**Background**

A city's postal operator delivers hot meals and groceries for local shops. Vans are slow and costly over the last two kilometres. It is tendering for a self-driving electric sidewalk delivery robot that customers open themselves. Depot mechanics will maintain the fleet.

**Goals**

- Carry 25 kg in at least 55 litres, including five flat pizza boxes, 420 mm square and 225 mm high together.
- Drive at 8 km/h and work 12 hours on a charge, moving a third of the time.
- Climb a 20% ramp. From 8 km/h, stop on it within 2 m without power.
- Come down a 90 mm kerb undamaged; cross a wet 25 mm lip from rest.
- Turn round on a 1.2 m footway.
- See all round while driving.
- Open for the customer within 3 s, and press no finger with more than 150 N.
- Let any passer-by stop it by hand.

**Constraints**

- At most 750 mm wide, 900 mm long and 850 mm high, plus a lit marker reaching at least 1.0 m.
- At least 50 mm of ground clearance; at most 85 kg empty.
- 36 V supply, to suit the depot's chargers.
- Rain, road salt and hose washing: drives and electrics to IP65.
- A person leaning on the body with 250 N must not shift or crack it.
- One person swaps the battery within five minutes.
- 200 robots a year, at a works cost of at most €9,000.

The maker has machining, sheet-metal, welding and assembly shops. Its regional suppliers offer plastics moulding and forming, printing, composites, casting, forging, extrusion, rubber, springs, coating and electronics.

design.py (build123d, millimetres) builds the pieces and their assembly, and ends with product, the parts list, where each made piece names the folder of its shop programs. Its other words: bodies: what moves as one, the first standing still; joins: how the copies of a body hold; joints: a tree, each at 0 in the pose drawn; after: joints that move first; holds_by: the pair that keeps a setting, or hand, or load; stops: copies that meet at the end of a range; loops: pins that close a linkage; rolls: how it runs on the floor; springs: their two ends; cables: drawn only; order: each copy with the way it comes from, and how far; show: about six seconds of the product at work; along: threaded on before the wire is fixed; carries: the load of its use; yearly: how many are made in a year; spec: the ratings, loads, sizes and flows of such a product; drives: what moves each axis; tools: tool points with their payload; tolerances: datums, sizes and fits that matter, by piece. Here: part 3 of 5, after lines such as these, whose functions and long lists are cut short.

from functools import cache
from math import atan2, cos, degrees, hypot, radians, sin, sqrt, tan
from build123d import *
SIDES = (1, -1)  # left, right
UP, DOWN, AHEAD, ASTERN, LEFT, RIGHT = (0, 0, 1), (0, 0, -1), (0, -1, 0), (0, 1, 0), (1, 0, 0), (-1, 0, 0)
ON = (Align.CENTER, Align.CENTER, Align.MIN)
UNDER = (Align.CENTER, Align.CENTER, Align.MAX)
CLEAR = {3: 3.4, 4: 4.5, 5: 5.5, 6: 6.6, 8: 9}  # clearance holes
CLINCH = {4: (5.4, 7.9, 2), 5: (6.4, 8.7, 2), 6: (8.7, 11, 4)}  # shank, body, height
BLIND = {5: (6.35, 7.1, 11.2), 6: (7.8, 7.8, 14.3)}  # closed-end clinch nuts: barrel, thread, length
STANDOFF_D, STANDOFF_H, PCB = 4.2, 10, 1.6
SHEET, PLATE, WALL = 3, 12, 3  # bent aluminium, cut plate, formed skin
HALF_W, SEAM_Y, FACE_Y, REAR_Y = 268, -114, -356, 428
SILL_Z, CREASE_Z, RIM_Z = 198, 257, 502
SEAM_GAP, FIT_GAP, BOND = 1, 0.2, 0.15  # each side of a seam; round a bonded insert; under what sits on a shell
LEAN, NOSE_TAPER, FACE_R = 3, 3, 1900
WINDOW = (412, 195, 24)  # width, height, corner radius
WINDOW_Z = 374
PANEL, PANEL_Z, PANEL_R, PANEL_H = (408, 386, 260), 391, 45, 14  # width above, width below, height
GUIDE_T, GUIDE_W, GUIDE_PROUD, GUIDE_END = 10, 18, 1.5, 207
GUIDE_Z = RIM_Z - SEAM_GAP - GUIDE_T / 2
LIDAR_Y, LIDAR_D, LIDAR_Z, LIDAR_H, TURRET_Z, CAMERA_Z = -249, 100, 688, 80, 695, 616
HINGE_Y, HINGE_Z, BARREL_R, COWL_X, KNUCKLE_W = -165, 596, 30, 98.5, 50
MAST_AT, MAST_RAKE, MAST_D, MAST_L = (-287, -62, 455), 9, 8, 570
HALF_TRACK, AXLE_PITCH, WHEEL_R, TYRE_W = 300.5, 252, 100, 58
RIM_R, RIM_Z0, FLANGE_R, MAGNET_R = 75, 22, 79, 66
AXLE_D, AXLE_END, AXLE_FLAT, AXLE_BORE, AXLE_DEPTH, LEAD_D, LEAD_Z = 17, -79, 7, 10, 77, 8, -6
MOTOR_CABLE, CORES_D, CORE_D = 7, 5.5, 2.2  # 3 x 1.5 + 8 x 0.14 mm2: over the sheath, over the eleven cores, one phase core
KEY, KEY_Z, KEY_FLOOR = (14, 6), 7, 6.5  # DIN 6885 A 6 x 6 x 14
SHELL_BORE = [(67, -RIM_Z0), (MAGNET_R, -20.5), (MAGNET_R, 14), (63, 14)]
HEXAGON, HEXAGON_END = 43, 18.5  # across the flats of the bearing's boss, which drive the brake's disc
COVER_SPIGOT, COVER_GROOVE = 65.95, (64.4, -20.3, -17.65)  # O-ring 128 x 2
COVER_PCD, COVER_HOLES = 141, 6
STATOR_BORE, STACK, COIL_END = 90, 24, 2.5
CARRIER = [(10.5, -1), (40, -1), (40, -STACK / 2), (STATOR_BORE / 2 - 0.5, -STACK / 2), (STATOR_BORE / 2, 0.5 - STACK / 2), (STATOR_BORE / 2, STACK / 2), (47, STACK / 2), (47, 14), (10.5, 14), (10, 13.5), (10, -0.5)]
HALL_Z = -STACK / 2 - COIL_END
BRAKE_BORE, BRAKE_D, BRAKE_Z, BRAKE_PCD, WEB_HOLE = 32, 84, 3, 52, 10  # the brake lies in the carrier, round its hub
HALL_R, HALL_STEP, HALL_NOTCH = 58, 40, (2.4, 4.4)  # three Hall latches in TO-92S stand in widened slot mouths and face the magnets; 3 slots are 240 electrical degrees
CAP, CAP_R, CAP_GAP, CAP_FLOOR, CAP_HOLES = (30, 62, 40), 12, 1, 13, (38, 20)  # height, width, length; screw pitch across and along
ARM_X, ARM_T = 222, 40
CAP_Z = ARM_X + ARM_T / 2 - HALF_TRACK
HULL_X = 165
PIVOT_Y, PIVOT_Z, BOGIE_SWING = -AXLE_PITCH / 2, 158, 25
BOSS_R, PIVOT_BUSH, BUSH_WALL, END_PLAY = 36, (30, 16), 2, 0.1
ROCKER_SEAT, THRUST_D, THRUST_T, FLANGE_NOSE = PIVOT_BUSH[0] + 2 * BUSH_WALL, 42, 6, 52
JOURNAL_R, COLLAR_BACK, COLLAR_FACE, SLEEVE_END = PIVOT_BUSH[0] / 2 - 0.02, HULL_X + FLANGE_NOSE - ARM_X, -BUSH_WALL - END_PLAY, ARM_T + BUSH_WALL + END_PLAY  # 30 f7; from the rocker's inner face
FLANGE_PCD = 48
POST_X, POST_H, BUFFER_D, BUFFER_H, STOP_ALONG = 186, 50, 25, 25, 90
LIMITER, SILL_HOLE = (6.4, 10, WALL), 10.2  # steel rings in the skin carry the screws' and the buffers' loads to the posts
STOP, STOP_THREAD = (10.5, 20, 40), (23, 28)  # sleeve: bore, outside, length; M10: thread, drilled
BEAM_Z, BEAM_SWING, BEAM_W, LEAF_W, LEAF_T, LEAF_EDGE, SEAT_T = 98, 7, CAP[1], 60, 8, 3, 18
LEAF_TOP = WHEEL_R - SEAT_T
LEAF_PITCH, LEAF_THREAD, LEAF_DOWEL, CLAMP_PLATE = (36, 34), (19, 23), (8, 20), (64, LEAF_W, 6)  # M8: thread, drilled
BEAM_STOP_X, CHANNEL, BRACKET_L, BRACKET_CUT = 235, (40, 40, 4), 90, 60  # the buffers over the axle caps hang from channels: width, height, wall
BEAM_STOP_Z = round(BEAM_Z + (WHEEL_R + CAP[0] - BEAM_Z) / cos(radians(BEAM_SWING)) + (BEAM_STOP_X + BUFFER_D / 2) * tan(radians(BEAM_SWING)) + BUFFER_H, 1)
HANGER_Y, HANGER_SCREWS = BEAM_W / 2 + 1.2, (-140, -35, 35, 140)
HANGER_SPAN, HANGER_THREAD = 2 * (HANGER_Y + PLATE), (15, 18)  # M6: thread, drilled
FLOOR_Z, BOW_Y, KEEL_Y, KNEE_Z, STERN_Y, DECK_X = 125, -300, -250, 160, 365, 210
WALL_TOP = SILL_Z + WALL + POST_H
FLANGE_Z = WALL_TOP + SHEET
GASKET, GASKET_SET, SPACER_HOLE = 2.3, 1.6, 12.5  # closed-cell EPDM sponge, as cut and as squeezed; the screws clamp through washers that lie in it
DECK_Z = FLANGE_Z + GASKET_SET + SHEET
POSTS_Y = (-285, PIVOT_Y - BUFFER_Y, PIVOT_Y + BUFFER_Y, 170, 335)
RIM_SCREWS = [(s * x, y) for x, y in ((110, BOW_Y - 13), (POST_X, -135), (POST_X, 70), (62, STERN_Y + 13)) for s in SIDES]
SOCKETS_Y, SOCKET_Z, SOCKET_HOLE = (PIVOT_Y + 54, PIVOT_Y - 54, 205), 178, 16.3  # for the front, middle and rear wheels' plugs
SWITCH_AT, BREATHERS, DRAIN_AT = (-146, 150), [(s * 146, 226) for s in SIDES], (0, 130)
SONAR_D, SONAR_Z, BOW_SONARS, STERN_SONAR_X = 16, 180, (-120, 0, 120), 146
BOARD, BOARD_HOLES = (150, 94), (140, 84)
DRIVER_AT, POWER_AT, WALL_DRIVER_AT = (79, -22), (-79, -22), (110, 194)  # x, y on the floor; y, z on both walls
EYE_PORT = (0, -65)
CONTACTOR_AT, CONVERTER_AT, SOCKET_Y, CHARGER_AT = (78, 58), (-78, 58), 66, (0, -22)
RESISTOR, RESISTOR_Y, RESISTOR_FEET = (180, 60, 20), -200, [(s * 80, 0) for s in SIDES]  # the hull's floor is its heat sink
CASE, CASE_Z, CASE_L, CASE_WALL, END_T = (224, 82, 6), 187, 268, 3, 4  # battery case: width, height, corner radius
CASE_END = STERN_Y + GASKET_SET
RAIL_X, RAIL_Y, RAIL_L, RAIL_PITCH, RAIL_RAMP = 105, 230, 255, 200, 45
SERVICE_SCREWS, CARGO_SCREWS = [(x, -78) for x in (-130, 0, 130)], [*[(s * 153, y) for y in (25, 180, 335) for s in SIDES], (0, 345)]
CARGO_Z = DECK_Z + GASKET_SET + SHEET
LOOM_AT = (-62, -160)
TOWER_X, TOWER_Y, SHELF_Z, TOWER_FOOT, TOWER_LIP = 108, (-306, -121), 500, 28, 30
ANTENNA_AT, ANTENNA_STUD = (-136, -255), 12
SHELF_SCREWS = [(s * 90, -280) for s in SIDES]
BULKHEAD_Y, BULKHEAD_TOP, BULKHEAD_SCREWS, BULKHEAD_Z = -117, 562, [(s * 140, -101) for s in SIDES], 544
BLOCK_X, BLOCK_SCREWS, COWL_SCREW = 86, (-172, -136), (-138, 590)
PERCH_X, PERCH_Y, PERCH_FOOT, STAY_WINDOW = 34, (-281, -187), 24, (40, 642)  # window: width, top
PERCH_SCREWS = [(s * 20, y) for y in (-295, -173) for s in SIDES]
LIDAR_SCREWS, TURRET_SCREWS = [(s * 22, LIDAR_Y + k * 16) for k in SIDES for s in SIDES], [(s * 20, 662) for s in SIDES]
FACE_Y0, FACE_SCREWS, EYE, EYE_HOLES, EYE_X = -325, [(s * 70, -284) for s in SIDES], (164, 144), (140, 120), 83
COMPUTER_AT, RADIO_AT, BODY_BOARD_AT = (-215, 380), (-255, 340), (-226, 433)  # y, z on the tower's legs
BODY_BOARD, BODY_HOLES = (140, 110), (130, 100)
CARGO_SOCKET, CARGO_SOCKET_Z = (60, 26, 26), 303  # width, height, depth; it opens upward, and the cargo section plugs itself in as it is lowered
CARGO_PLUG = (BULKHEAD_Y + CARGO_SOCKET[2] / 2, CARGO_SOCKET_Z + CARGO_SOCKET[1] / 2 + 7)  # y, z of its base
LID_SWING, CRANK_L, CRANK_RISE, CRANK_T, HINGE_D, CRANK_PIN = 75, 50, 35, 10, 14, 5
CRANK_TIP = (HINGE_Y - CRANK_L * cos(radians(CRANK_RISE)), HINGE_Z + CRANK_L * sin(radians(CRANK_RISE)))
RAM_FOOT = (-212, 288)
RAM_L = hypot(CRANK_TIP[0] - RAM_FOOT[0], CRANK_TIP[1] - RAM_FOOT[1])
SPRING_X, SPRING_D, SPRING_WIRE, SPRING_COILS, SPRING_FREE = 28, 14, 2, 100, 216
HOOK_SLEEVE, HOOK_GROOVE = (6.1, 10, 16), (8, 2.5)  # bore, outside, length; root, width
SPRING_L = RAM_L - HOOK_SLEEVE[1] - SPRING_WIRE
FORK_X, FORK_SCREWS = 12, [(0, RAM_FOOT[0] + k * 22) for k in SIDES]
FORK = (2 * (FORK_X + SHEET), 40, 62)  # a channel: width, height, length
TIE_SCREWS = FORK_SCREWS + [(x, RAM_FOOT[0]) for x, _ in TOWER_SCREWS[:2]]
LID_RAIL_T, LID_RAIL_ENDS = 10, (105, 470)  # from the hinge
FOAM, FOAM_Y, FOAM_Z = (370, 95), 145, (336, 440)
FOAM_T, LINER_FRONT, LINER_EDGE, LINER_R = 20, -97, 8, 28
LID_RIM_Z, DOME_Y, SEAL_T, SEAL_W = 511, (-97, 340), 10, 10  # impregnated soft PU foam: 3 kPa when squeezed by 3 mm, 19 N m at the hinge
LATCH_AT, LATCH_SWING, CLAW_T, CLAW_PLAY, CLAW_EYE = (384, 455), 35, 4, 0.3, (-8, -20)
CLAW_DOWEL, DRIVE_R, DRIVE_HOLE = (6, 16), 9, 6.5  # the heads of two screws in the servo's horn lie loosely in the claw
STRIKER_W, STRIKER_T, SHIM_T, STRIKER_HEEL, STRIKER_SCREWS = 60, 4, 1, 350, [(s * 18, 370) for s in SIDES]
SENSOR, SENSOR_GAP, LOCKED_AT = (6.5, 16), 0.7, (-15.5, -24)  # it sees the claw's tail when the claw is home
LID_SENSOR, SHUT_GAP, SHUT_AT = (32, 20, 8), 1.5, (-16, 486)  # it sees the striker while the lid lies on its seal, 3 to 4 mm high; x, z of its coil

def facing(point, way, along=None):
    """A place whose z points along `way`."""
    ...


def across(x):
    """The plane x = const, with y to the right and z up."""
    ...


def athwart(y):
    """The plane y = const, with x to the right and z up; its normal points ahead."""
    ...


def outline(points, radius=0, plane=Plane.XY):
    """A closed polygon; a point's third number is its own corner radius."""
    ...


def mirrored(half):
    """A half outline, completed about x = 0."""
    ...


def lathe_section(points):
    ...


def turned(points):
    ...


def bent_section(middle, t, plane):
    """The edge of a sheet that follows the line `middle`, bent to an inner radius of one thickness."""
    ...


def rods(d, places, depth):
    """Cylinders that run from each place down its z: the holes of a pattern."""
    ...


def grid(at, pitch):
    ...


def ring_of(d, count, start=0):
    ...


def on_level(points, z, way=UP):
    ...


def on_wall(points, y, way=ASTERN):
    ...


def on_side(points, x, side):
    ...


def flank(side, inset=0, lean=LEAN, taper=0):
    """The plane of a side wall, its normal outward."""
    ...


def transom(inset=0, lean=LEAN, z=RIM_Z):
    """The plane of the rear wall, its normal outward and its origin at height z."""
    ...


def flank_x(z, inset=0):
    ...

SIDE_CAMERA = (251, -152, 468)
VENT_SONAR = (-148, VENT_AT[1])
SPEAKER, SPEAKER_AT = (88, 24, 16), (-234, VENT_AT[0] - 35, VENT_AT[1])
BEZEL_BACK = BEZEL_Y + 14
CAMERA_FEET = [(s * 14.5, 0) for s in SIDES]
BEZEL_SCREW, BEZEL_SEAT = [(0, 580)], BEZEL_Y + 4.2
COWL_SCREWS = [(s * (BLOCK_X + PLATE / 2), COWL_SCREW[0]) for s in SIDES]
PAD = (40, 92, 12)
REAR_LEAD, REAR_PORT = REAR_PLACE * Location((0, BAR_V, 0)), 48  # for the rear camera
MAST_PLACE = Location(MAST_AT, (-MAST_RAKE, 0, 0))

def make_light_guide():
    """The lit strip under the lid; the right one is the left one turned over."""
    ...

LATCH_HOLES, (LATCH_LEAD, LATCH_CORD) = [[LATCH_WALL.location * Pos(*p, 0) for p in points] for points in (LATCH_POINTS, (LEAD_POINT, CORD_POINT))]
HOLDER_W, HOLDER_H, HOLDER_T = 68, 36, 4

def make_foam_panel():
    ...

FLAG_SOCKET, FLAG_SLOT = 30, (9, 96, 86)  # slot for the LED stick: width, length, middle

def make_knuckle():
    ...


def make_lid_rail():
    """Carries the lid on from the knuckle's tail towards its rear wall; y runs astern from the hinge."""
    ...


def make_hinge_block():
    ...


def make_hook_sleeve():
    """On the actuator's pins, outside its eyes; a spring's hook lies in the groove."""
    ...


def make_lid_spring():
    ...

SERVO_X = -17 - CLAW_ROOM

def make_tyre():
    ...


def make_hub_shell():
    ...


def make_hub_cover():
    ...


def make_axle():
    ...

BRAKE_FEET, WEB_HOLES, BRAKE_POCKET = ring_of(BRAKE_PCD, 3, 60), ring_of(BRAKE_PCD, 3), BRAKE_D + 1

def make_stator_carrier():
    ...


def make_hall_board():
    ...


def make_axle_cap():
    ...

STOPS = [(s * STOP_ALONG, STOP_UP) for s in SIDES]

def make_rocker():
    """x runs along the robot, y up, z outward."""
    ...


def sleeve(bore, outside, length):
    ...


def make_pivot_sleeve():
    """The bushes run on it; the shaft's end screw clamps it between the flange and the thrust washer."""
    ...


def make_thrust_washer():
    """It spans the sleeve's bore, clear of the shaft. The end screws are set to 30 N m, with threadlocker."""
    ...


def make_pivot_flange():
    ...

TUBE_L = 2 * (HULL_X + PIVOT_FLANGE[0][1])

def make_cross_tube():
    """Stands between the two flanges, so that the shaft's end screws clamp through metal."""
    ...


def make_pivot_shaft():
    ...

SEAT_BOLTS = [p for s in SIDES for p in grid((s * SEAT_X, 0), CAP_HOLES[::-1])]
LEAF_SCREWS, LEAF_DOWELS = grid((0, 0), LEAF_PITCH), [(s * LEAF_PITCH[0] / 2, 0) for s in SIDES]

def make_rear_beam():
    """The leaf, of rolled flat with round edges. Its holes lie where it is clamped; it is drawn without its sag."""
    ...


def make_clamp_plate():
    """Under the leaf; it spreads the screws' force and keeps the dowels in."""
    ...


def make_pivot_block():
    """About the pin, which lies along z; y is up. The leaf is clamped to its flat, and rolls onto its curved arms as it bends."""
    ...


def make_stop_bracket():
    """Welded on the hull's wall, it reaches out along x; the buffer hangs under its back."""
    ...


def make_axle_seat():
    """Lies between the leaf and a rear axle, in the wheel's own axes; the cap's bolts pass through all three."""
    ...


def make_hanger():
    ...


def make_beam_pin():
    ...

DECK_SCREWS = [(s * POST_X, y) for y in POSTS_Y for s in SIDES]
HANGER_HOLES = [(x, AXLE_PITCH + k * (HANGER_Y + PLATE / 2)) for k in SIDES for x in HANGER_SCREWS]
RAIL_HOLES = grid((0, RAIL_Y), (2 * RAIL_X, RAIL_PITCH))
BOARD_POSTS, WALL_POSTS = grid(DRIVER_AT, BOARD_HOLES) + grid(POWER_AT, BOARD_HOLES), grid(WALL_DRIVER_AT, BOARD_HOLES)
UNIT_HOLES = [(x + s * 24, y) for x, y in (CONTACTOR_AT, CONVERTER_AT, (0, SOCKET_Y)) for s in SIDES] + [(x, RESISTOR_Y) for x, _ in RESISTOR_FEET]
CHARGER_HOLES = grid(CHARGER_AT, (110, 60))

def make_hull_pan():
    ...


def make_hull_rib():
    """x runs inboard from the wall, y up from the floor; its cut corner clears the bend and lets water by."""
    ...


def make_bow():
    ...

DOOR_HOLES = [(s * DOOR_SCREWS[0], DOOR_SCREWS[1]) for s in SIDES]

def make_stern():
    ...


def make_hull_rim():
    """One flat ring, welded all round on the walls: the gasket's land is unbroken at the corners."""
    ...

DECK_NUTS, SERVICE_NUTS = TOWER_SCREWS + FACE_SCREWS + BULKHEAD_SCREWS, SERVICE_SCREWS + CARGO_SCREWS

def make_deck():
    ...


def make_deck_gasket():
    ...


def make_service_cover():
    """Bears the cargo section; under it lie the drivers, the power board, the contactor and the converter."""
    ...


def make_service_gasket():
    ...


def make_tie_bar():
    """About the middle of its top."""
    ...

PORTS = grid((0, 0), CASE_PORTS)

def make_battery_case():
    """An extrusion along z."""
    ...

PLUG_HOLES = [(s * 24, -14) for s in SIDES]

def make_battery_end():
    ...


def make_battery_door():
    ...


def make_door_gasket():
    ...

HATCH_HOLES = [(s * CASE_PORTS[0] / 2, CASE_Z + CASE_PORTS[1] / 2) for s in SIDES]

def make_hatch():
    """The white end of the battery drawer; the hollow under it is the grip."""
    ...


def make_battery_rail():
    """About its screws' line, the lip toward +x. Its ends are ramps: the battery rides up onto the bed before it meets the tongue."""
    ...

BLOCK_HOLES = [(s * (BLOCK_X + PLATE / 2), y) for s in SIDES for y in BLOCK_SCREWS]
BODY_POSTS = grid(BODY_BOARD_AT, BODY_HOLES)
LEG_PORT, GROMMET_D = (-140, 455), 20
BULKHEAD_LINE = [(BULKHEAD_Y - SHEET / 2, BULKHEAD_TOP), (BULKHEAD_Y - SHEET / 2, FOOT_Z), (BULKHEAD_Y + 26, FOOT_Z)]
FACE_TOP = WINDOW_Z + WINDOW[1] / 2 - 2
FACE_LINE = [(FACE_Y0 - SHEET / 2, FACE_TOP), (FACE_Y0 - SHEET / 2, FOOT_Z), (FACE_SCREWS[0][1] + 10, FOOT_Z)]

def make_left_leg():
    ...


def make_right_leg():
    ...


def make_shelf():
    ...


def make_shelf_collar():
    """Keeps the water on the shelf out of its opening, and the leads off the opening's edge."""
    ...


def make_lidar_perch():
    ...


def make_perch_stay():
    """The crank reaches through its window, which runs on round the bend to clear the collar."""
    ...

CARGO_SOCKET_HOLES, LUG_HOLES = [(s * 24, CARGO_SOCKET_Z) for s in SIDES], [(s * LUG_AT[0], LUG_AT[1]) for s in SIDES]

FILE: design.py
def make_bulkhead():
    bend = DECK_Z + 3 * SHEET
    with BuildPart() as part:
        extrude(bent_section(BULKHEAD_LINE, SHEET, across(0)), amount=HALF_W, both=True)
        half = [(DECK_X - 10, DECK_Z - 1), (DECK_X - 10, bend + 3, 2), (flank_x(bend, 5), bend + 3, 4), (flank_x(BULKHEAD_TOP, 8), BULKHEAD_TOP, 58)]
        extrude(outline(mirrored(half), plane=athwart(BULKHEAD_Y)), amount=40, both=True, mode=Mode.INTERSECT)
        add(rods(CLEAR[5], on_level(BULKHEAD_SCREWS, DECK_Z + SHEET), SHEET), mode=Mode.SUBTRACT)
        for d, points in ((CLEAR[5], [(x, BULKHEAD_Z) for x, _ in COWL_SCREWS]), (CLEAR[4], CARGO_SOCKET_HOLES + LUG_HOLES), (16, [(0, CARGO_SOCKET_Z)])):
            add(rods(d, on_wall(points, BULKHEAD_Y), SHEET), mode=Mode.SUBTRACT)
    return part.part


EYE_POSTS = [p for s in SIDES for p in grid((s * EYE_X, WINDOW_Z), EYE_HOLES)]


def make_face_carrier():
    with BuildPart() as part:
        extrude(bent_section(FACE_LINE, SHEET, across(0)), amount=WINDOW[0] / 2, both=True)
        half = [(TOWER_X - 12, DECK_Z - 1), (TOWER_X - 12, DECK_Z + 14, 3), (WINDOW[0] / 2 - 4, DECK_Z + 14, 20), (WINDOW[0] / 2 - 4, FACE_TOP, 30)]
        extrude(outline(mirrored(half), plane=athwart(FACE_Y0)), amount=60, both=True, mode=Mode.INTERSECT)
        add(rods(CLEAR[5], on_level(FACE_SCREWS, DECK_Z + SHEET), SHEET), mode=Mode.SUBTRACT)
        for d, points in ((STANDOFF_D, EYE_POSTS), (36, [(s * EYE_X, WINDOW_Z + EYE_PORT[1]) for s in SIDES])):
            add(rods(d, on_wall(points, FACE_Y0), SHEET), mode=Mode.SUBTRACT)
    return part.part


def make_ram_fork():
    """About the middle of its back."""
    width, height, length = FORK
    with BuildPart() as part:
        Box(width, length, height, align=ON)
        with Locations((0, 0, SHEET)):
            Box(2 * FORK_X, length, height, align=ON, mode=Mode.SUBTRACT)
        add(rods(CLEAR[5], on_level([(x, y - RAM_FOOT[0]) for x, y in FORK_SCREWS], SHEET), SHEET), mode=Mode.SUBTRACT)
        add(rods(6.2, on_side([(0, RAM_FOOT[1] - DECK_Z)], width / 2, 1), width), mode=Mode.SUBTRACT)
    return part.part


# ======== Circuit boards, bare
def bare_board(size, holes):
    with BuildPart() as part:
        with BuildSketch():
            Rectangle(*size)
            with Locations(*grid((0, 0), holes)):
                Circle(1.6, mode=Mode.SUBTRACT)
        extrude(amount=PCB)
    return part.part


def make_driver_board():
    return bare_board(BOARD, BOARD_HOLES)


def make_power_board():
    return bare_board(BOARD, BOARD_HOLES)


def make_body_board():
    return bare_board(BODY_BOARD, BODY_HOLES)


def make_eye_board():
    return bare_board(EYE, EYE_HOLES)


# ======== Standard parts; a screw's shank points to -z. Screws into metal are set with medium thread locker
CAP_HEAD = {3: (5.5, 3, 2.5), 4: (7, 4, 3), 5: (8.5, 5, 4), 6: (10, 6, 5), 8: (13, 8, 6), 10: (16, 10, 8)}  # diameter, height, key
BUTTON_HEAD = {4: (7.6, 2.2, 2.5), 5: (9.5, 2.75, 3), 6: (10.5, 3.3, 4), 8: (14, 4.4, 5)}
PAN_HEAD = {2.9: (5.5, 2.4), 3: (5.6, 2.4), 3.5: (6.6, 2.9), 4.2: (8, 3.5)}
BEARINGS = {6003: (17, 22.8, 35, 10)}  # bore, over the inner ring, outside, width


def socket_screw(d, length, head, key):
    with BuildPart() as part:
        add(turned([(0, -length), (0.4 * d, -length), (d / 2, 0.1 * d - length), (d / 2, 0), *head, (0, head[-1][1])]))
        with BuildSketch(Plane.XY.offset(head[-1][1])):
            RegularPolygon(key / 2, 6, major_radius=False)
        extrude(amount=-0.55 * head[-1][1], mode=Mode.SUBTRACT)
    return part.part


@cache
def make_cap_screw(d, length):
    head, height, key = CAP_HEAD[d]
    return socket_screw(d, length, [(head / 2, 0), (head / 2, 0.9 * height), (0.45 * head, height)], key)


@cache
def make_button_screw(d, length):
    head, height, key = BUTTON_HEAD[d]
    return socket_screw(d, length, [(head / 2, 0), (head / 2, 0.2 * height), (0.4 * head, 0.65 * height), (0.26 * head, height)], key)


@cache
def make_pan_screw(d, length, point=0.1):
    head, height = PAN_HEAD[d]
    with BuildPart() as part:
        add(turned([(0, -length), ((0.45 - 0.44 * point) * d, -length), (d / 2, point * d - length), (d / 2, 0), (head / 2, 0), (head / 2, height / 2), (0.3 * head, height), (0, height)]))
        with Locations(*[Location((0, 0, height), (0, 0, angle)) for angle in (0, 90)]):
            Box(head / 2, head / 8, height, mode=Mode.SUBTRACT)
    return part.part


def make_tapping_screw(d, length):
    return make_pan_screw(d, length, 0.8)


def make_set_screw(d, length):
    with BuildPart() as part:
        add(turned([(0, -length), (d / 2 - 0.6, -length), (d / 2, 0.6 - length), (d / 2, 0), (0, 0)]))
        with BuildSketch():
            RegularPolygon(d / 4, 6, major_radius=False)
        extrude(amount=-d / 2, mode=Mode.SUBTRACT)
    return part.part


def make_hexagon(d, flats, height):
    """A nut or a threaded spacer."""
    with BuildPart() as part:
        with BuildSketch():
            RegularPolygon(flats / 2, 6, major_radius=False)
            Circle(d / 2, mode=Mode.SUBTRACT)
        extrude(amount=height)
    return part.part


def make_clinch_nut(d):
    shank, body, height = CLINCH[d]
    return turned([(d / 2, -0.9), (shank / 2, -0.9), (shank / 2, 0), (body / 2, 0), (body / 2, height), (d / 2, height)])


def make_blind_nut(d):
    (shank, body, _), (barrel, depth, length) = CLINCH[d], BLIND[d]
    return turned([(d / 2, -0.9), (shank / 2, -0.9), (shank / 2, 0), (body / 2, 0), (body / 2, 2.5), (barrel / 2, 3), (barrel / 2, length - 0.9), (0, length - 0.9), (0, depth + 1), (d / 2, depth)])


def make_standoff():
    """Blind, M3; the head that sinks into the sheet is left out."""
    return turned([(0, 0), (STANDOFF_D / 2, 0), (STANDOFF_D / 2, STANDOFF_H), (1.5, STANDOFF_H), (1.5, STANDOFF_H - 4), (0, STANDOFF_H - 4.8)])


def make_rivet_nut():
    """M4; the collar that it throws up behind the wall is left out."""
    return turned([(2.35, 1), (4.5, 1), (4.5, 0), (3, 0), (3, -9.6), (2.6, -10), (2, -10), (2, -5.5), (2.35, -5.5)])


def make_spring_pin(d, length):
    with BuildPart() as part:
        Cylinder(d / 2, length, align=UNDER)
        chamfer(part.edges().filter_by(GeomType.CIRCLE), 0.75, 0.4)
        Hole(0.3 * d)
        Box(0.12 * d, d, length, align=(Align.CENTER, Align.MAX, Align.MAX), mode=Mode.SUBTRACT)
    return part.part


def make_clevis_pin(grip):
    """6 mm, with a groove for an E-clip DIN 6799 4."""
    groove = -grip - 0.1
    return turned([(0, 2), (5, 2), (5, 0), (2.97, 0), (2.97, groove), (2, groove), (2, groove - 0.75), (2.97, groove - 0.75), (2.97, groove - 2.5), (2.4, groove - 3), (0, groove - 3)])


def make_e_clip():
    with BuildPart() as part:
        with BuildSketch():
            Circle(4.5)
            Circle(2, mode=Mode.SUBTRACT)
            Rectangle(6, 3.4, align=(Align.MIN, Align.CENTER), mode=Mode.SUBTRACT)
        extrude(amount=0.7)
    return part.part


def make_key():
    with BuildPart() as part:
        with BuildSketch():
            SlotOverall(*KEY)
        extrude(amount=KEY[1])
    return part.part


def make_bearing(number):
    """Inner and outer ring."""
    bore, middle, outside, width = BEARINGS[number]
    return [turned([(seat, 0, 0.5), (face, 0), (face, width), (seat, width, 0.5)]) for seat, face in ((bore / 2, middle / 2), (outside / 2, middle / 2 + 0.2))]


def make_bush(bore, length, wall=1, flange=4):
    r = bore / 2
    return turned([(r, wall), (r + flange, wall), (r + flange, 0), (r + wall, 0), (r + wall, wall + 0.6 - length), (r + wall - 0.2, wall - length), (r, wall - length)])


def make_dowel(d, length):
    """The end that leads lies on z = 0."""
    return turned([(0, 0), (0.45 * d, 0), (d / 2, 0.2 * d), (d / 2, length, 0.08 * d), (0, length)])


def make_shaft_seal():
    """17 x 30 x 7; the air side lies on z = 0."""
    return turned([(14.5, 0), (15, 0.7), (15, 6.3), (14.5, 7), (13.2, 7), (13.2, 2), (10.6, 2), (10.4, 3.5), (11.3, 4.6), (10.6, 6.6), (10, 6.6), (8.5, 5), (10, 2), (10, 0)])


def make_o_ring(bore, cord):
    with BuildPart() as part:
        Torus((bore + cord) / 2, cord / 2)
    return part.part


def make_buffer(d, height, stud):
    """A rubber stop on an M6 stud."""
    return turned([(0, -stud), (3, -stud), (3, 0), (d / 2, 0), (d / 2, height), (0, height)])


def make_grommet():
    """A snap bushing; the sheet's face lies on z = 0."""
    r, barb, end = GROMMET_D / 2 - 0.05, -SHEET - 0.1, -SHEET - 5
    with BuildPart() as part:
        add(turned([(r - 1.5, 1.5, 0.8), (r + 2, 1.5, 0.6), (r + 2, 0), (r, 0), (r, barb), (r + 0.5, barb), (r - 0.5, end), (r - 1.5, end, 0.4)]))
        with Locations(*[Rot(Z=15 + 60 * k) for k in range(3)]):
            Box(2 * GROMMET_D, 1, -end, align=UNDER, mode=Mode.SUBTRACT)
    return part.part


SLOTS, POLES, COIL_R = 27, 30, 52.5
FIRST_TOOTH = 180 / SLOTS  # a slot lies under the Hall board's middle


def make_stator():
    with BuildPart() as part:
        with BuildSketch():
            Circle(STATOR_BORE / 2 + 3)
            with PolarLocations(52.5, SLOTS, FIRST_TOOTH):
                Rectangle(13, 4.5)
            with PolarLocations(58.2, SLOTS, FIRST_TOOTH):
                Rectangle(2, 11)
            with PolarLocations(HALL_R + 0.4, 3, -HALL_STEP, 3 * HALL_STEP):
                Rectangle(*HALL_NOTCH, mode=Mode.SUBTRACT)  # each between two teeth of one phase
            Circle(STATOR_BORE / 2 + 0.05, mode=Mode.SUBTRACT)
        extrude(amount=STACK / 2, both=True)
        with PolarLocations(COIL_R, SLOTS, FIRST_TOOTH):
            Box(8, 9.5, STACK + 2 * COIL_END)  # coils
    return part.part


def make_magnet_ring():
    with BuildPart() as part:
        with BuildSketch():
            Circle(MAGNET_R - 0.05)
            Circle(63, mode=Mode.SUBTRACT)
            with PolarLocations(61.75, POLES):
                Rectangle(3.5, 11.5)
        extrude(amount=SHELL_BORE[-1][1], both=True)
    return part.part


DISC_Z, DISC_T, DISC_D, LINING_R = 14.6, 2.4, BRAKE_D - 5, 33

def make_brake():
    """Coil, springs and armature, and the plate that they press the disc against; it is drawn released."""
    bore, r, gap = BRAKE_BORE / 2 + 0.05, BRAKE_D / 2, 0.2
    slot = [(LINING_R, DISC_Z + DISC_T + gap), (r - 2, DISC_Z + DISC_T + gap), (r - 2, DISC_Z - gap), (bore, DISC_Z - gap)]
    with BuildPart() as part:
        revolve(lathe_section([(bore, BRAKE_Z), (r, BRAKE_Z), (r, 19), (LINING_R, 19), *slot]), Axis.Z)
        add(rods(3, on_level(BRAKE_FEET, BRAKE_Z, DOWN), 6), mode=Mode.SUBTRACT)
    return part.part


def make_brake_disc():
    with BuildPart() as part:
        with Locations((0, 0, DISC_Z)):
            Cylinder(DISC_D / 2, DISC_T, align=ON)
            Cylinder(27, HEXAGON_END - 0.3 - DISC_Z, align=ON)
        with BuildSketch():
            RegularPolygon(HEXAGON / 2 + 0.1, 6, major_radius=False)
        extrude(amount=HEXAGON_END, mode=Mode.SUBTRACT)
    return part.part


SOCKET_BACK, SOCKET_MOUTH, PLUG_RING, PLUG_TAIL = -17, 13, 5, (38, 22)  # tail: length, height over the wall


def make_wall_socket():
    """Set from behind, its O-ring under the hexagon; the wall's outer face lies on z = 0."""
    with BuildPart() as part:
        add(turned([(0, SOCKET_BACK), (8, SOCKET_BACK), (8, SOCKET_MOUTH), (6, SOCKET_MOUTH), (6, 3), (0, 3)]))
        with BuildSketch(Plane.XY.offset(-SHEET)):
            RegularPolygon(10, 6, major_radius=False)
        extrude(amount=-4)
    return part.part


def make_angled_plug():
    """As it sits in its socket; the cable leaves by the gland, toward +x. It is put on the cable once the hub is shut, and comes off again for a new seal or bearing."""
    length, height = PLUG_TAIL
    with BuildPart() as part:
        add(turned([(0, 4), (5.9, 4), (5.9, SOCKET_MOUTH), (8, SOCKET_MOUTH), (8, PLUG_RING), (10, PLUG_RING), (10, 15), (8, 15), (8, height + 8, 3), (0, height + 8)]))
        add(rods(12, [facing((length, 0, height), LEFT)], length))
        with BuildSketch(across(length - 3)):
            with Locations((0, height)):
                RegularPolygon(7, 6, major_radius=False)
        extrude(amount=-9)
    return part.part


def make_breather():
    """The wall's outer face lies on z = 0; the air passes a membrane under the cap, and the windows in the cap's side."""
    with BuildPart() as part:
        add(turned([(5, -10), (8, -10), (8, 0), (10, 0), (10, 8, 2), (0, 8), (0, 5.5), (5, 5.5)]))
        with Locations(*[Location((0, 0, 4), (0, 0, angle)) for angle in (0, 90)]):
            Box(30, 5, 2, mode=Mode.SUBTRACT)
    return part.part


SWITCH_BACK = -32


def make_key_switch():
    with BuildPart() as part:
        add(turned([(0, SWITCH_BACK), (8, SWITCH_BACK), (8, 0), (9.5, 0), (9.5, 2), (8.5, 3), (0, 3)]))
        Box(1.5, 7, 20, mode=Mode.SUBTRACT)
    return part.part


RELEASE_BACK = -12


def make_release_lock():
    """Its key frees the core, which is drawn out with the cord on it; the core is drawn as one with the body."""
    with BuildPart() as part:
        add(turned([(0, RELEASE_BACK), (8, RELEASE_BACK), (8, 0), (9.5, 0), (9.5, 7), (8.5, 8), (0, 8)]))
        with Locations((0, 0, 8)):
            Box(1.5, 7, 30, mode=Mode.SUBTRACT)
    return part.part


def make_sensor():
    """Its face lies on z = 0."""
    return rods(SENSOR[0], [Location()], SENSOR[1])


def make_lid_sensor():
    """About the middle of its coil's face; the lead leaves toward +x."""
    length, width, _ = LID_SENSOR
    with BuildPart() as part:
        with Locations(((length - width) / 2, 0)):
            Box(*LID_SENSOR, align=UNDER)
    return part.part


def make_antenna():
    return turned([(0, -14), (ANTENNA_STUD / 2, -14), (ANTENNA_STUD / 2, 0), (27, 0), (25, 16, 6), (0, 16)])


def unit(size, d, holes, radius=3, depth=8):
    """A closed box that stands on z = 0, with tapped holes in its base."""
    with BuildPart() as part:
        with BuildSketch():
            RectangleRounded(*size[:2], radius)
        extrude(amount=size[2])
        add(rods(d, on_level(holes, 0, DOWN), depth), mode=Mode.SUBTRACT)
    return part.part


TWO_FEET, LIDAR_FEET, COMPUTER_FEET, CHARGER_FEET = [(s * 24, 0) for s in SIDES], [(x, y - LIDAR_Y) for x, y in LIDAR_SCREWS], grid((0, 0), (90, 90)), grid((0, 0), (110, 60))
LIDAR_BAND = (8, 69)
PLUG_Z = CASE_Z + PLUG_HOLES[0][1]


def make_lidar_housing():
    low, high = LIDAR_BAND
    r = LIDAR_D / 2
    with BuildPart() as part:
        add(turned([(0, 0), (r, 0), (r, low), (r - 4, low), (r - 4, high), (r, high), (r, LIDAR_H, 3), (0, LIDAR_H)]))
        add(rods(4, on_level(LIDAR_FEET, 0, DOWN), 11), mode=Mode.SUBTRACT)
    return part.part


def make_lidar_window():
    return sleeve(LIDAR_D - 8, LIDAR_D - 1, LIDAR_BAND[1] - LIDAR_BAND[0])


def make_flange_camera():
    with BuildPart() as part:
        with BuildSketch():
            RectangleRounded(36, 22, 2)
            with Locations(*CAMERA_FEET):
                Circle(1.6, mode=Mode.SUBTRACT)
        extrude(amount=-2)
        Box(22, 22, 12, align=UNDER)
        Cylinder(7, 12, align=ON)
    return part.part


def make_sonar():
    return turned([(0, -8), (10, -8), (10, 0), (SONAR_D / 2 - 0.1, 0), (SONAR_D / 2 - 0.1, 14, 1), (0, 14)])


def make_computer():
    with BuildPart() as part:
        add(unit((110, 110, 60), 4, COMPUTER_FEET, 6))
        with Locations((0, 0, 60)):
            with GridLocations(9, 1, 11, 1):
                Box(6, 110, 18, align=UNDER, mode=Mode.SUBTRACT)  # between the fins
    return part.part


def make_speaker():
    """About the middle of its face."""
    with BuildPart() as part:
        with BuildSketch():
            RectangleRounded(*SPEAKER[:2], 5)
        extrude(amount=-SPEAKER[2])
        with BuildSketch():
            SlotOverall(SPEAKER[0] - 8, SPEAKER[1] - 6)
        extrude(amount=-3, taper=45, mode=Mode.SUBTRACT)
    return part.part


def make_contactor():
    with BuildPart() as part:
        add(unit((60, 44, 8), 4, TWO_FEET, 10))
        Cylinder(19, 50, align=ON)
        add(rods(6, on_level([(s * 10, 0) for s in SIDES], 62), 12))
    return part.part


def make_battery_socket():
    with BuildPart() as part:
        add(unit((60, 28, 58), 4, TWO_FEET))
        with BuildSketch(athwart(14)):
            with Locations((0, PLUG_Z - FLOOR_Z - SHEET)):
                SlotOverall(28.4, 12.4)
        extrude(amount=14, mode=Mode.SUBTRACT)
    return part.part


def make_cargo_socket():
    """It stands on the bulkhead, and opens toward +y."""
    with BuildPart() as part:
        add(unit(CARGO_SOCKET, 4, TWO_FEET))
        with BuildSketch(athwart(CARGO_SOCKET[1] / 2)):
            with Locations((0, CARGO_SOCKET[2] / 2)):
                SlotOverall(28.4, 12.4)
        extrude(amount=20, mode=Mode.SUBTRACT)
    return part.part


def make_blade_plug():
    with BuildPart() as part:
        add(unit((60, 20, 6), 4, TWO_FEET, depth=6))
        with BuildSketch():
            SlotOverall(28, 12)
        extrude(amount=26)
        chamfer(part.faces().sort_by(Axis.Z)[-1].edges(), 2)
    return part.part


def make_stop_pad():
    with BuildPart() as part:
        with BuildSketch():
            RectangleRounded(*PAD[:2], 13)
        extrude(amount=PAD[2] + 1.5)
        fillet(part.faces().sort_by(Axis.Z)[-1].edges(), 1.5)
    return part.part


def make_block(*size):
    with BuildPart() as part:
        Box(*size, align=ON)
    return part.part


RAM_TUBE, RAM_ROD, RAM_EYE = 244, 20, FORK[0]  # the tube's top; the rod; over the fork at its tip


def make_ram_case():
    """About its foot pin, which lies along x."""
    with BuildPart() as part:
        extrude(outline([(-9, -9, 6), (9, -9, 6), (9, 14), (-9, 14)], plane=across(0)), amount=FORK_X - 0.2, both=True)
        with BuildSketch(Plane.XY.offset(14)):
            with Locations((0, -18)):
                SlotOverall(76, 40, rotation=90)
        extrude(amount=24)
        add(rods(38, [Pos(0, -36, 115)], 77))
        add(rods(28, [Pos(Z=RAM_TUBE)], RAM_TUBE - 38))
        add(rods(RAM_ROD + 0.2, [Pos(Z=RAM_TUBE)], RAM_TUBE - 50), mode=Mode.SUBTRACT)
        add(rods(6.1, on_side([(0, 0)], 20, 1), 40), mode=Mode.SUBTRACT)
    return part.part


def make_ram_rod():
    """About the pin in its tip."""
    with BuildPart() as part:
        extrude(outline([(-8, -26), (8, -26), (8, 8, 7), (-8, 8, 7)], plane=across(0)), amount=RAM_EYE / 2, both=True)
        add(rods(RAM_ROD, [Pos(Z=-26)], 190))
        with Locations((0, 0, -20)):
            Box(CRANK_T + 0.4, 20, 30, align=ON, mode=Mode.SUBTRACT)
        add(rods(6, on_side([(0, 0)], 20, 1), 40), mode=Mode.SUBTRACT)
    return part.part


HORN_FEET, EAR_HOLES = [(s * DRIVE_R, 0) for s in SIDES], grid((-10.1, 0), (49.5, 10))


def make_servo_case():
    with BuildPart() as part:
        with Locations((-10.1, 0, -26.7)):
            Box(40.4, 20, 36.7, align=ON)
        with BuildSketch():
            with Locations((-10.1, 0)):
                RectangleRounded(54.5, 20, 1.6)
            with Locations(*EAR_HOLES):
                Circle(2.2, mode=Mode.SUBTRACT)
        extrude(amount=2.5)
        add(rods(13, [Pos(Z=11.6)], 1.6))
        add(rods(6.1, [Pos(Z=11.6)], 6), mode=Mode.SUBTRACT)
    return part.part


def make_servo_horn():
    with BuildPart() as part:
        add(turned([(0, 5.8), (3, 5.8), (3, 11.8), (4.5, 11.8), (4.5, 13.5), (DRIVE_R + 3, 13.5), (DRIVE_R + 3, 17), (0, 17)]))
        add(rods(3, on_level(HORN_FEET, 17), 3.5), mode=Mode.SUBTRACT)
    return part.part


# ======== Places
def flipped(place, z=0):
    """The same place moved along its z and turned over."""
    return place * Location((0, 0, z), (180, 0, 0))


def spread(places, points, z=0, way=UP):
    return [place * facing((x, y, z), way) for place in places for x, y in points]


WHEELS = [(side, y, flat) for y, flat in ((-AXLE_PITCH, AHEAD), (0, ASTERN), (AXLE_PITCH, UP)) for side in SIDES]
WHEEL_AT = [facing((side * HALF_TRACK, y, WHEEL_R), (side, 0, 0), flat) for side, y, flat in WHEELS]
ROCKER_AT = [facing((side * ARM_X, PIVOT_Y, PIVOT_Z), (side, 0, 0), (0, side, 0)) for side in SIDES]
PIVOT_AT = [at * Pos(Z=HULL_X - ARM_X) for at in ROCKER_AT]
BEAM_AT, LEAF_AT = Pos(0, AXLE_PITCH, BEAM_Z), Pos(0, AXLE_PITCH, LEAF_TOP - LEAF_T)
BEAM_PIN_AT = facing((0, AXLE_PITCH + HANGER_SPAN / 2, BEAM_Z), AHEAD)
BUFFERS = [p for p in DECK_SCREWS if p[1] in POSTS_Y[1:3]]
SILL_SCREWS = [p for p in DECK_SCREWS if p not in BUFFERS]
BEAM_STOPS = [(s * BEAM_STOP_X, AXLE_PITCH) for s in SIDES]
RIBS_AT = [facing((s * (HULL_X - SHEET), AXLE_PITCH + k * (CHANNEL[0] - CHANNEL[2]) / 2 - s * SHEET / 2, FLOOR_Z + SHEET), (0, s, 0), (-s, 0, 0)) for s in SIDES for k in SIDES]
BREATHERS_AT = on_wall(BREATHERS, STERN_Y) + on_level([DRAIN_AT], FLOOR_Z, DOWN)
SOCKETS_AT = [facing((s * HULL_X, y, SOCKET_Z), (s, 0, 0), tail) for y, tail in zip(SOCKETS_Y, (DOWN, DOWN, AHEAD)) for s in SIDES] + [facing((*LOOM_AT, DECK_Z), UP, AHEAD)]
CAP_SCREWS_AT = [at * hole for at in WHEEL_AT for hole in on_side(grid((0, CAP_Z), CAP_HOLES), CAP_FLOOR, 1)]
CARGO_PLUG_AT = facing((0, *CARGO_PLUG), DOWN, LEFT)
INSIDE_Z, DECK_UNDER, LINER_Z = FLOOR_Z + SHEET, DECK_Z - SHEET, CARGO_Z + WALL
CASE_AT = facing((0, CASE_END - CASE_L, CASE_Z), ASTERN, RIGHT)
RAM_AT = Location((0, *RAM_FOOT), (-degrees(atan2(CRANK_TIP[0] - RAM_FOOT[0], CRANK_TIP[1] - RAM_FOOT[1])), 0, 0))
RAM_PINS, PIN_HALF = (RAM_FOOT, CRANK_TIP), RAM_EYE / 2 + HOOK_SLEEVE[2]
SPRINGS_AT = [RAM_AT * Pos(s * SPRING_X, 0, (RAM_L - SPRING_L) / 2) for s in SIDES]
HINGE_AT = facing((0, HINGE_Y, HINGE_Z), LEFT, ASTERN)
SERVO_AT = facing((SERVO_X, *LATCH_AT), LEFT, UP)
FLAG_AT = MAST_PLACE * Pos(Z=MAST_L - 15 - FLAG_SOCKET) * Plane.YZ.location
FOAM_AT = [wall.location * Pos(wall.to_local_coords(Vector(0, FOAM_Y, z)).X, (z - RIM_Z) / cos(radians(LEAN)), -FOAM_T) for wall in (flank(1, WALL), flank(-1, WALL)) for z in FOAM_Z]
FOAM_AT.append(transom(WALL + FOAM_T, z=FOAM_Z[0]).location)
TAPE_X = flank_x(GUIDE_Z, GUIDE_W - GUIDE_PROUD)
CAMERAS_AT = [facing((side * SIDE_CAMERA[0], *SIDE_CAMERA[1:]), (side, 0, 0), UP) for side in SIDES] + [REAR_LEAD * Pos(Z=PANEL_H - WALL - 9), facing((0, BEZEL_BACK, CAMERA_Z), AHEAD, UP)]
SONARS_AT = on_wall([(x, SONAR_Z) for x in BOW_SONARS], BOW_Y + SHEET, AHEAD) + on_wall([(s * STERN_SONAR_X, SONAR_Z) for s in SIDES], STERN_Y - SHEET) + [facing((s * 238, *VENT_SONAR), (s, 0, 0)) for s in SIDES]
LEG_X = TOWER_X - SHEET
BODY_BOARD_PLACE = facing((STANDOFF_H - TOWER_X, *BODY_BOARD_AT), LEFT, ASTERN)
EYES_AT = [facing((s * EYE_X, FACE_Y0 - STANDOFF_H, WINDOW_Z), AHEAD, LEFT) for s in SIDES]
GROMMETS_AT = [facing((s * TOWER_X, *LEG_PORT), (s, 0, 0)) for s in SIDES] + on_wall([(0, CAMERA_Z)], PERCH_Y[0], AHEAD)
DRIVERS_AT = [facing((s * (HULL_X - STANDOFF_H), *WALL_DRIVER_AT), (-s, 0, 0), (0, -s, 0)) for s in SIDES] + [Pos(*DRIVER_AT, FLOOR_Z + STANDOFF_H)]
POWER_PLACE = Pos(*POWER_AT, FLOOR_Z + STANDOFF_H)
LID_RAIL_Z = HINGE_Z - BARREL_R - WALL - BOND - LID_RAIL_T
STANDOFFS_AT = on_level(BOARD_POSTS, FLOOR_Z) + on_side(WALL_POSTS, HULL_X, -1) + on_side(WALL_POSTS, -HULL_X, 1) + on_side(BODY_POSTS, -TOWER_X, 1) + on_wall(EYE_POSTS, FACE_Y0, AHEAD)

if __name__ == "__main__":
    tyre, hub_shell, hub_cover, axle, axle_cap, carrier, hall_board = make_tyre(), make_hub_shell(), make_hub_cover(), make_axle(), make_axle_cap(), make_stator_carrier(), make_hall_board()
    stator, magnet_ring, key, shaft_seal, o_ring = make_stator(), make_magnet_ring(), make_key(), make_shaft_seal(), make_o_ring(128, 2)
    hub_inner, hub_outer = make_bearing(6003)
    rocker, pivot_bush, pivot_sleeve, thrust_washer, pivot_flange = make_rocker(), make_bush(*PIVOT_BUSH, BUSH_WALL, 6), make_pivot_sleeve(), make_thrust_washer(), make_pivot_flange()
    hanger, axle_seat, brake, brake_disc, rail, driver, eye = make_hanger(), make_axle_seat(), make_brake(), make_brake_disc(), make_battery_rail(), make_driver_board(), make_eye_board()
    knuckle, hinge_block, light_guide, foam, camera, sonar = make_knuckle(), make_hinge_block(), make_light_guide(), make_foam_panel(), make_flange_camera(), make_sonar()
    stop_sleeve, buffer, beam_bush, hinge_bush = sleeve(*STOP), make_buffer(BUFFER_D, BUFFER_H, 18), make_bush(16, 17), make_bush(HINGE_D, 12)
    post, limiter, standoff, tape = make_hexagon(6, 13, POST_H), sleeve(*LIMITER), make_standoff(), make_block(440, 8, 2)
    wall_socket, thin_nut, angled_plug, blade_plug = make_wall_socket(), make_hexagon(16, 19, 3), make_angled_plug(), make_blade_plug()
    washer, spacer, clip, set_screw = sleeve(6.4, 18, 1.6), sleeve(6.4, 12, GASKET_SET), make_e_clip(), make_set_screw(8, 25)
    grommet, lead_sleeve, cable_seal, lid_rail, rivet_nut = make_grommet(), sleeve(CORES_D + 0.5, LEAD_D + 0.1, 8), sleeve(MOTOR_CABLE, AXLE_BORE + 0.8, 12), make_lid_rail(), make_rivet_nut()
    lock_nut, leaf_dowel, stop_bracket, rib, breather = make_hexagon(6, 10, 7), make_dowel(*LEAF_DOWEL), make_stop_bracket(), make_hull_rib(), make_breather()
    ram_pin, hook_sleeve, lid_spring = make_clevis_pin(2 * PIN_HALF), make_hook_sleeve(), make_lid_spring()
    clinch, blind = {d: make_clinch_nut(d) for d in CLINCH}, {d: make_blind_nut(d) for d in BLIND}
    shaft_ends = [at * Pos(Z=SLEEVE_END + THRUST_T) for at in ROCKER_AT] + [BEAM_PIN_AT * Pos(Z=HANGER_SPAN + 2.5)]
    assembly = Compound(children=[
        Location() * make_hull_pan(),  # Hull pan-1
        Location() * make_bow(),  # Bow-1
        Location() * make_stern(),  # Stern-1
        Pos(Z=WALL_TOP) * make_hull_rim(),  # Hull rim-1
        *[at * rib for at in RIBS_AT],  # Hull rib
        *[Location((s * HULL_X, AXLE_PITCH, BEAM_STOP_Z + CHANNEL[2]), (0, 0, 90 - 90 * s)) * stop_bracket for s in SIDES],  # Stop bracket
        Pos(Z=FLANGE_Z) * make_deck_gasket(),  # Deck gasket-1
        Pos(Z=DECK_UNDER) * make_deck(),  # Deck-1
        Pos(0, RAM_FOOT[0], DECK_UNDER) * make_tie_bar(),  # Tie bar-1
        Pos(Z=DECK_Z) * make_service_gasket(),  # Service gasket-1
        Pos(Z=CARGO_Z - SHEET) * make_service_cover(),  # Service cover-1
        *[at * make_button_screw(6, 14) for at in on_level(SERVICE_SCREWS, CARGO_Z)],  # Service screw
        *[at * spacer for at in on_level(DECK_SCREWS, FLANGE_Z) + on_level(SERVICE_NUTS, DECK_Z) + on_wall(DOOR_HOLES, STERN_Y) + on_level(RIM_SCREWS, FLANGE_Z)],  # Gasket spacer
        *[at * post for at in on_level(DECK_SCREWS, SILL_Z + WALL)],  # Post
        *[at * make_button_screw(6, 20) for at in on_level(DECK_SCREWS, DECK_Z)],  # Deck screw
        *[at * make_button_screw(6, 14) for at in on_level(RIM_SCREWS, DECK_Z)],  # Rim screw
        *[at * clinch[6] for at in on_level(RIM_SCREWS, WALL_TOP, DOWN)],  # Clinch nut M6
        *[at * clinch[4] for at in on_wall(TURRET_SCREWS, PERCH_Y[1] - SHEET, AHEAD) + on_wall(BEZEL_SCREW, PERCH_Y[0] + SHEET)],  # Clinch nut M4
        *[at * clinch[5] for at in on_level(PERCH_SCREWS, SHELF_Z + SHEET) + on_level(SHELF_SCREWS, SHELF_Z) + [hole * Pos(Z=SHEET) for hole in LATCH_HOLES] + on_level(STRIKER_SCREWS, LID_RIM_Z + WALL + SHEET)],  # Clinch nut M5
        *[at * blind[5] for at in on_level(DECK_NUTS, DECK_UNDER, DOWN)],  # Blind nut M5
        *[at * blind[6] for at in on_level(SERVICE_NUTS, DECK_UNDER, DOWN) + on_wall(DOOR_HOLES, STERN_Y - SHEET, AHEAD)],  # Blind nut M6
        *[at * standoff for at in STANDOFFS_AT],  # Standoff
        *[at * Pos(Z=STANDOFF_H + PCB) * make_pan_screw(3, 5) for at in STANDOFFS_AT],  # Board screw
        *[at * wall_socket for at in SOCKETS_AT],  # Wall socket
        *[at * thin_nut for at in SOCKETS_AT],  # Socket nut
        *[at * angled_plug for at in SOCKETS_AT],  # Angled plug
        on_wall([SWITCH_AT], STERN_Y)[0] * make_key_switch(),  # Main switch-1
        on_wall([SWITCH_AT], STERN_Y - SHEET, AHEAD)[0] * thin_nut,  # Main switch nut-1
        *[at * breather for at in BREATHERS_AT[:2]],  # Breather
        *[flipped(at, -SHEET) * thin_nut for at in BREATHERS_AT[:2]],  # Breather nut
        BREATHERS_AT[2] * breather,  # Drain valve-1
        flipped(BREATHERS_AT[2], -SHEET) * thin_nut,  # Drain nut-1
        *[at * sonar for at in SONARS_AT],  # Ultrasonic sensor
        *[at * driver for at in DRIVERS_AT],  # Driver board
        POWER_PLACE * make_power_board(),  # Power board-1
        Pos(*CONTACTOR_AT, INSIDE_Z) * make_contactor(),  # Contactor-1
        Pos(*CONVERTER_AT, INSIDE_Z) * unit((74, 60, 32), 4, TWO_FEET),  # Converter-1
        Pos(0, SOCKET_Y, INSIDE_Z) * make_battery_socket(),  # Battery socket-1
        Pos(0, RESISTOR_Y, INSIDE_Z) * unit(RESISTOR, 4, RESISTOR_FEET),  # Braking resistor-1
        *[at * make_button_screw(4, 10) for at in on_level(UNIT_HOLES, FLOOR_Z, DOWN)],  # Unit screw
        facing((*CHARGER_AT, FLOOR_Z), DOWN, LEFT) * unit((130, 90, 12), 4, CHARGER_FEET, 10),  # Charging receiver-1
        *[at * make_button_screw(4, 10) for at in on_level(CHARGER_HOLES, INSIDE_Z)],  # Receiver screw
        *[Location((s * RAIL_X, RAIL_Y, INSIDE_Z), (0, 0, 90 - 90 * s)) * rail for s in SIDES],  # Battery rail
        *[at * make_tapping_screw(4.2, 16) for at in on_level(RAIL_HOLES, FLOOR_Z, DOWN)],  # Rail screw

        CASE_AT * make_battery_case(),  # Battery case-1
        CASE_AT * Pos(0, -1, 56) * make_block(200, 74, 200),  # Cell block-1
        CASE_AT * Pos(0, 0, 44) * make_block(150, 60, 12),  # Battery manager-1
        CASE_AT * Pos(Z=-END_T) * make_battery_end(),  # Battery end-1
        flipped(CASE_AT * Pos(Y=PLUG_HOLES[0][1]), -END_T) * blade_plug,  # Battery plug-1
        *[at * make_button_screw(4, 10) for at in spread([CASE_AT], PLUG_HOLES) + spread([CARGO_PLUG_AT], TWO_FEET, -HOLDER_T, DOWN) + on_wall(CARGO_SOCKET_HOLES, BULKHEAD_Y - SHEET, AHEAD)],  # Plug screw
        CASE_AT * Pos(Z=CASE_L) * make_battery_door(),  # Battery door-1
        CASE_AT * Pos(Z=CASE_L - GASKET) * make_door_gasket(),  # Door gasket-1
        Location() * make_hatch(),  # Hatch-1
        *[at * make_cap_screw(4, 16) for at in spread([CASE_AT], PORTS, -END_T, DOWN) + spread([CASE_AT], PORTS[1::2], CASE_L + END_T) + on_wall(HATCH_HOLES, CASE_END + END_T + WALL)],  # Case screw
        *[at * make_cap_screw(6, 14) for at in on_wall(DOOR_HOLES, CASE_END + END_T)],  # Door screw

        *[at * pivot_flange for at in PIVOT_AT],  # Pivot flange
        *[at * make_button_screw(6, 16) for at in spread(PIVOT_AT, ring_of(FLANGE_PCD, 4, 45), -SHEET, DOWN)],  # Flange screw
        facing((-TUBE_L / 2, PIVOT_Y, PIVOT_Z), LEFT) * make_cross_tube(),  # Cross tube-1
        facing((0, PIVOT_Y, PIVOT_Z), LEFT) * make_pivot_shaft(),  # Pivot shaft-1
        *[at * rocker for at in ROCKER_AT],  # Rocker
        *[end * pivot_bush for at in ROCKER_AT for end in (flipped(at), at * Pos(Z=ARM_T))],  # Pivot bush
        *[at * pivot_sleeve for at in ROCKER_AT],  # Pivot sleeve
        *[at * Pos(Z=SLEEVE_END) * thrust_washer for at in ROCKER_AT],  # Thrust washer
        *[at * stop_sleeve for at in spread(ROCKER_AT, STOPS, 0, DOWN)],  # Stop sleeve
        *[at * make_cap_screw(10, 60) for at in spread(ROCKER_AT, STOPS, -STOP[2], DOWN)],  # Stop screw
        *[at * buffer for at in on_level(BUFFERS, SILL_Z, DOWN) + on_level(BEAM_STOPS, BEAM_STOP_Z, DOWN)],  # Buffer
        *[at * lock_nut for at in on_level(BEAM_STOPS, BEAM_STOP_Z + CHANNEL[2])],  # Buffer nut
        BEAM_PIN_AT * Pos(Z=HANGER_SPAN) * sleeve(10.5, 30, 2.5),  # End washer-1
        *[at * make_cap_screw(10, 20) for at in shaft_ends],  # End screw
        *[BEAM_AT * Location((0, k * (HANGER_Y + PLATE / 2), 0), (90, 0, 0)) * hanger for k in SIDES],  # Hanger
        *[at * make_button_screw(6, 16) for at in on_level(HANGER_HOLES, INSIDE_Z)],  # Hanger screw
        LEAF_AT * make_rear_beam(),  # Rear beam-1
        BEAM_AT * Rot(X=90) * make_pivot_block(),  # Pivot block-1
        *[at * leaf_dowel for at in spread([LEAF_AT], LEAF_DOWELS, LEAF_DOWEL[1], DOWN)],  # Leaf dowel
        LEAF_AT * Pos(Z=-CLAMP_PLATE[2]) * make_clamp_plate(),  # Clamp plate-1
        *[at * make_button_screw(8, 30) for at in spread([LEAF_AT], LEAF_SCREWS, -CLAMP_PLATE[2], DOWN)],  # Leaf screw
        *[BEAM_AT * facing((0, k * BEAM_W / 2, 0), (0, k, 0)) * beam_bush for k in SIDES],  # Beam bush

        BEAM_PIN_AT * make_beam_pin(),  # Beam pin-1

        *[at * axle for at in WHEEL_AT],  # Axle
        *[at * facing((KEY_FLOOR, 0, KEY_Z), LEFT, UP) * key for at in WHEEL_AT],  # Key
        *[at * facing((AXLE_BORE / 2, 0, LEAD_Z), LEFT) * lead_sleeve for at in WHEEL_AT],  # Lead sleeve
        *[at * Pos(Z=AXLE_END) * cable_seal for at in WHEEL_AT],  # Cable seal
        *[at * carrier for at in WHEEL_AT],  # Stator carrier
        *[at * brake for at in WHEEL_AT],  # Brake
        *[at * brake_disc for at in WHEEL_AT],  # Brake disc
        *[at * make_pan_screw(3, 8) for at in spread(WHEEL_AT, BRAKE_FEET, CARRIER[0][1], DOWN)],  # Brake screw
        *[at * stator for at in WHEEL_AT],  # Stator
        *[flipped(at, HALL_Z) * hall_board for at in WHEEL_AT],  # Hall board
        *[at * Pos(Z=z) * hub_inner for at in WHEEL_AT for z in (15, -21)],  # Hub bearing inner
        *[at * Pos(Z=z) * hub_outer for at in WHEEL_AT for z in (15, -21)],  # Hub bearing outer
        *[at * hub_shell for at in WHEEL_AT],  # Hub shell
        *[at * magnet_ring for at in WHEEL_AT],  # Magnet ring
        *[at * tyre for at in WHEEL_AT],  # Tyre
        *[at * hub_cover for at in WHEEL_AT],  # Hub cover
        *[at * Pos(Z=-30) * shaft_seal for at in WHEEL_AT],  # Shaft seal
        *[at * Pos(Z=sum(COVER_GROOVE[1:]) / 2) * o_ring for at in WHEEL_AT],  # O-ring
        *[at * make_button_screw(4, 12) for at in spread(WHEEL_AT, ring_of(COVER_PCD, COVER_HOLES), -26, DOWN)],  # Cover screw
        *[at * Pos(Z=CAP_Z) * axle_cap for at in WHEEL_AT],  # Axle cap
        *[at * make_cap_screw(6, 25) for at in CAP_SCREWS_AT[:16]],  # Cap screw
        *[at * Pos(Z=CAP_Z) * axle_seat for at in WHEEL_AT[4:]],  # Axle seat
        *[at * make_cap_screw(6, 50) for at in CAP_SCREWS_AT[16:]],  # Seat bolt
        *[at * lock_nut for at in spread([LEAF_AT], SEAT_BOLTS, 0, DOWN)],  # Seat nut

        Location() * make_face_carrier(),  # Face carrier-1
        *[at * eye for at in EYES_AT],  # Eye board
        Pos(0, RAM_FOOT[0], DECK_Z) * make_ram_fork(),  # Actuator fork-1
        RAM_AT * make_ram_case(),  # Actuator case-1
        RAM_AT * Pos(Z=RAM_L) * make_ram_rod(),  # Actuator rod-1
        facing((PIN_HALF, *RAM_FOOT), LEFT) * ram_pin,  # Foot pin-1
        facing((PIN_HALF, *CRANK_TIP), LEFT) * ram_pin,  # Tip pin-1
        *[facing((-PIN_HALF - 0.12, *at), RIGHT, DOWN) * clip for at in RAM_PINS],  # Clip
        *[facing((s * RAM_EYE / 2, *at), (s, 0, 0)) * hook_sleeve for at in RAM_PINS for s in SIDES],  # Hook sleeve
        *[at * lid_spring for at in SPRINGS_AT],  # Lid spring
        Location() * make_left_leg(),  # Left leg-1
        Location() * make_right_leg(),  # Right leg-1
        Location() * make_shelf(),  # Shelf-1
        Pos(Z=SHELF_Z) * make_shelf_collar(),  # Shelf collar-1
        Pos(*ANTENNA_AT, SHELF_Z) * make_antenna(),  # Antenna-1
        facing((*ANTENNA_AT, SHELF_Z - SHEET), DOWN) * make_hexagon(ANTENNA_STUD, 17, 4),  # Antenna nut-1
        *[at * make_button_screw(5, 10) for at in on_level(DECK_NUTS, DECK_Z + SHEET) + on_level(PERCH_SCREWS, SHELF_Z - SHEET, DOWN) + on_level(SHELF_SCREWS, SHELF_Z - 2 * SHEET, DOWN)],  # Frame screw
        *[at * make_button_screw(5, 12) for at in on_level(TIE_SCREWS, DECK_Z + SHEET)],  # Tie screw
        *[facing((x, 0, 0), LEFT, ASTERN) * hinge_block for x, _ in COWL_SCREWS],  # Hinge block
        *[at * make_button_screw(6, 16) for at in on_level(BLOCK_HOLES, SHELF_Z - 2 * SHEET, DOWN)],  # Block screw
        *[facing((s * (BLOCK_X + PLATE), HINGE_Y, HINGE_Z), (s, 0, 0)) * hinge_bush for s in SIDES],  # Hinge bush
        Location() * make_lidar_perch(),  # Lidar perch-1
        Location() * make_perch_stay(),  # Perch stay-1
        Pos(0, LIDAR_Y, LIDAR_Z) * make_lidar_housing(),  # Lidar housing-1
        Pos(0, LIDAR_Y, LIDAR_Z + LIDAR_BAND[0]) * make_lidar_window(),  # Lidar window-1
        *[at * make_button_screw(4, 12) for at in on_level(LIDAR_SCREWS[:2], LIDAR_Z - 2 * SHEET, DOWN) + on_level(LIDAR_SCREWS[2:], LIDAR_Z - SHEET, DOWN)],  # Lidar screw
        facing((LEG_X, *COMPUTER_AT), RIGHT, ASTERN) * make_computer(),  # Computer-1
        facing((-LEG_X, *RADIO_AT), LEFT, UP) * unit((70, 60, 25), 4, TWO_FEET),  # Radio unit-1
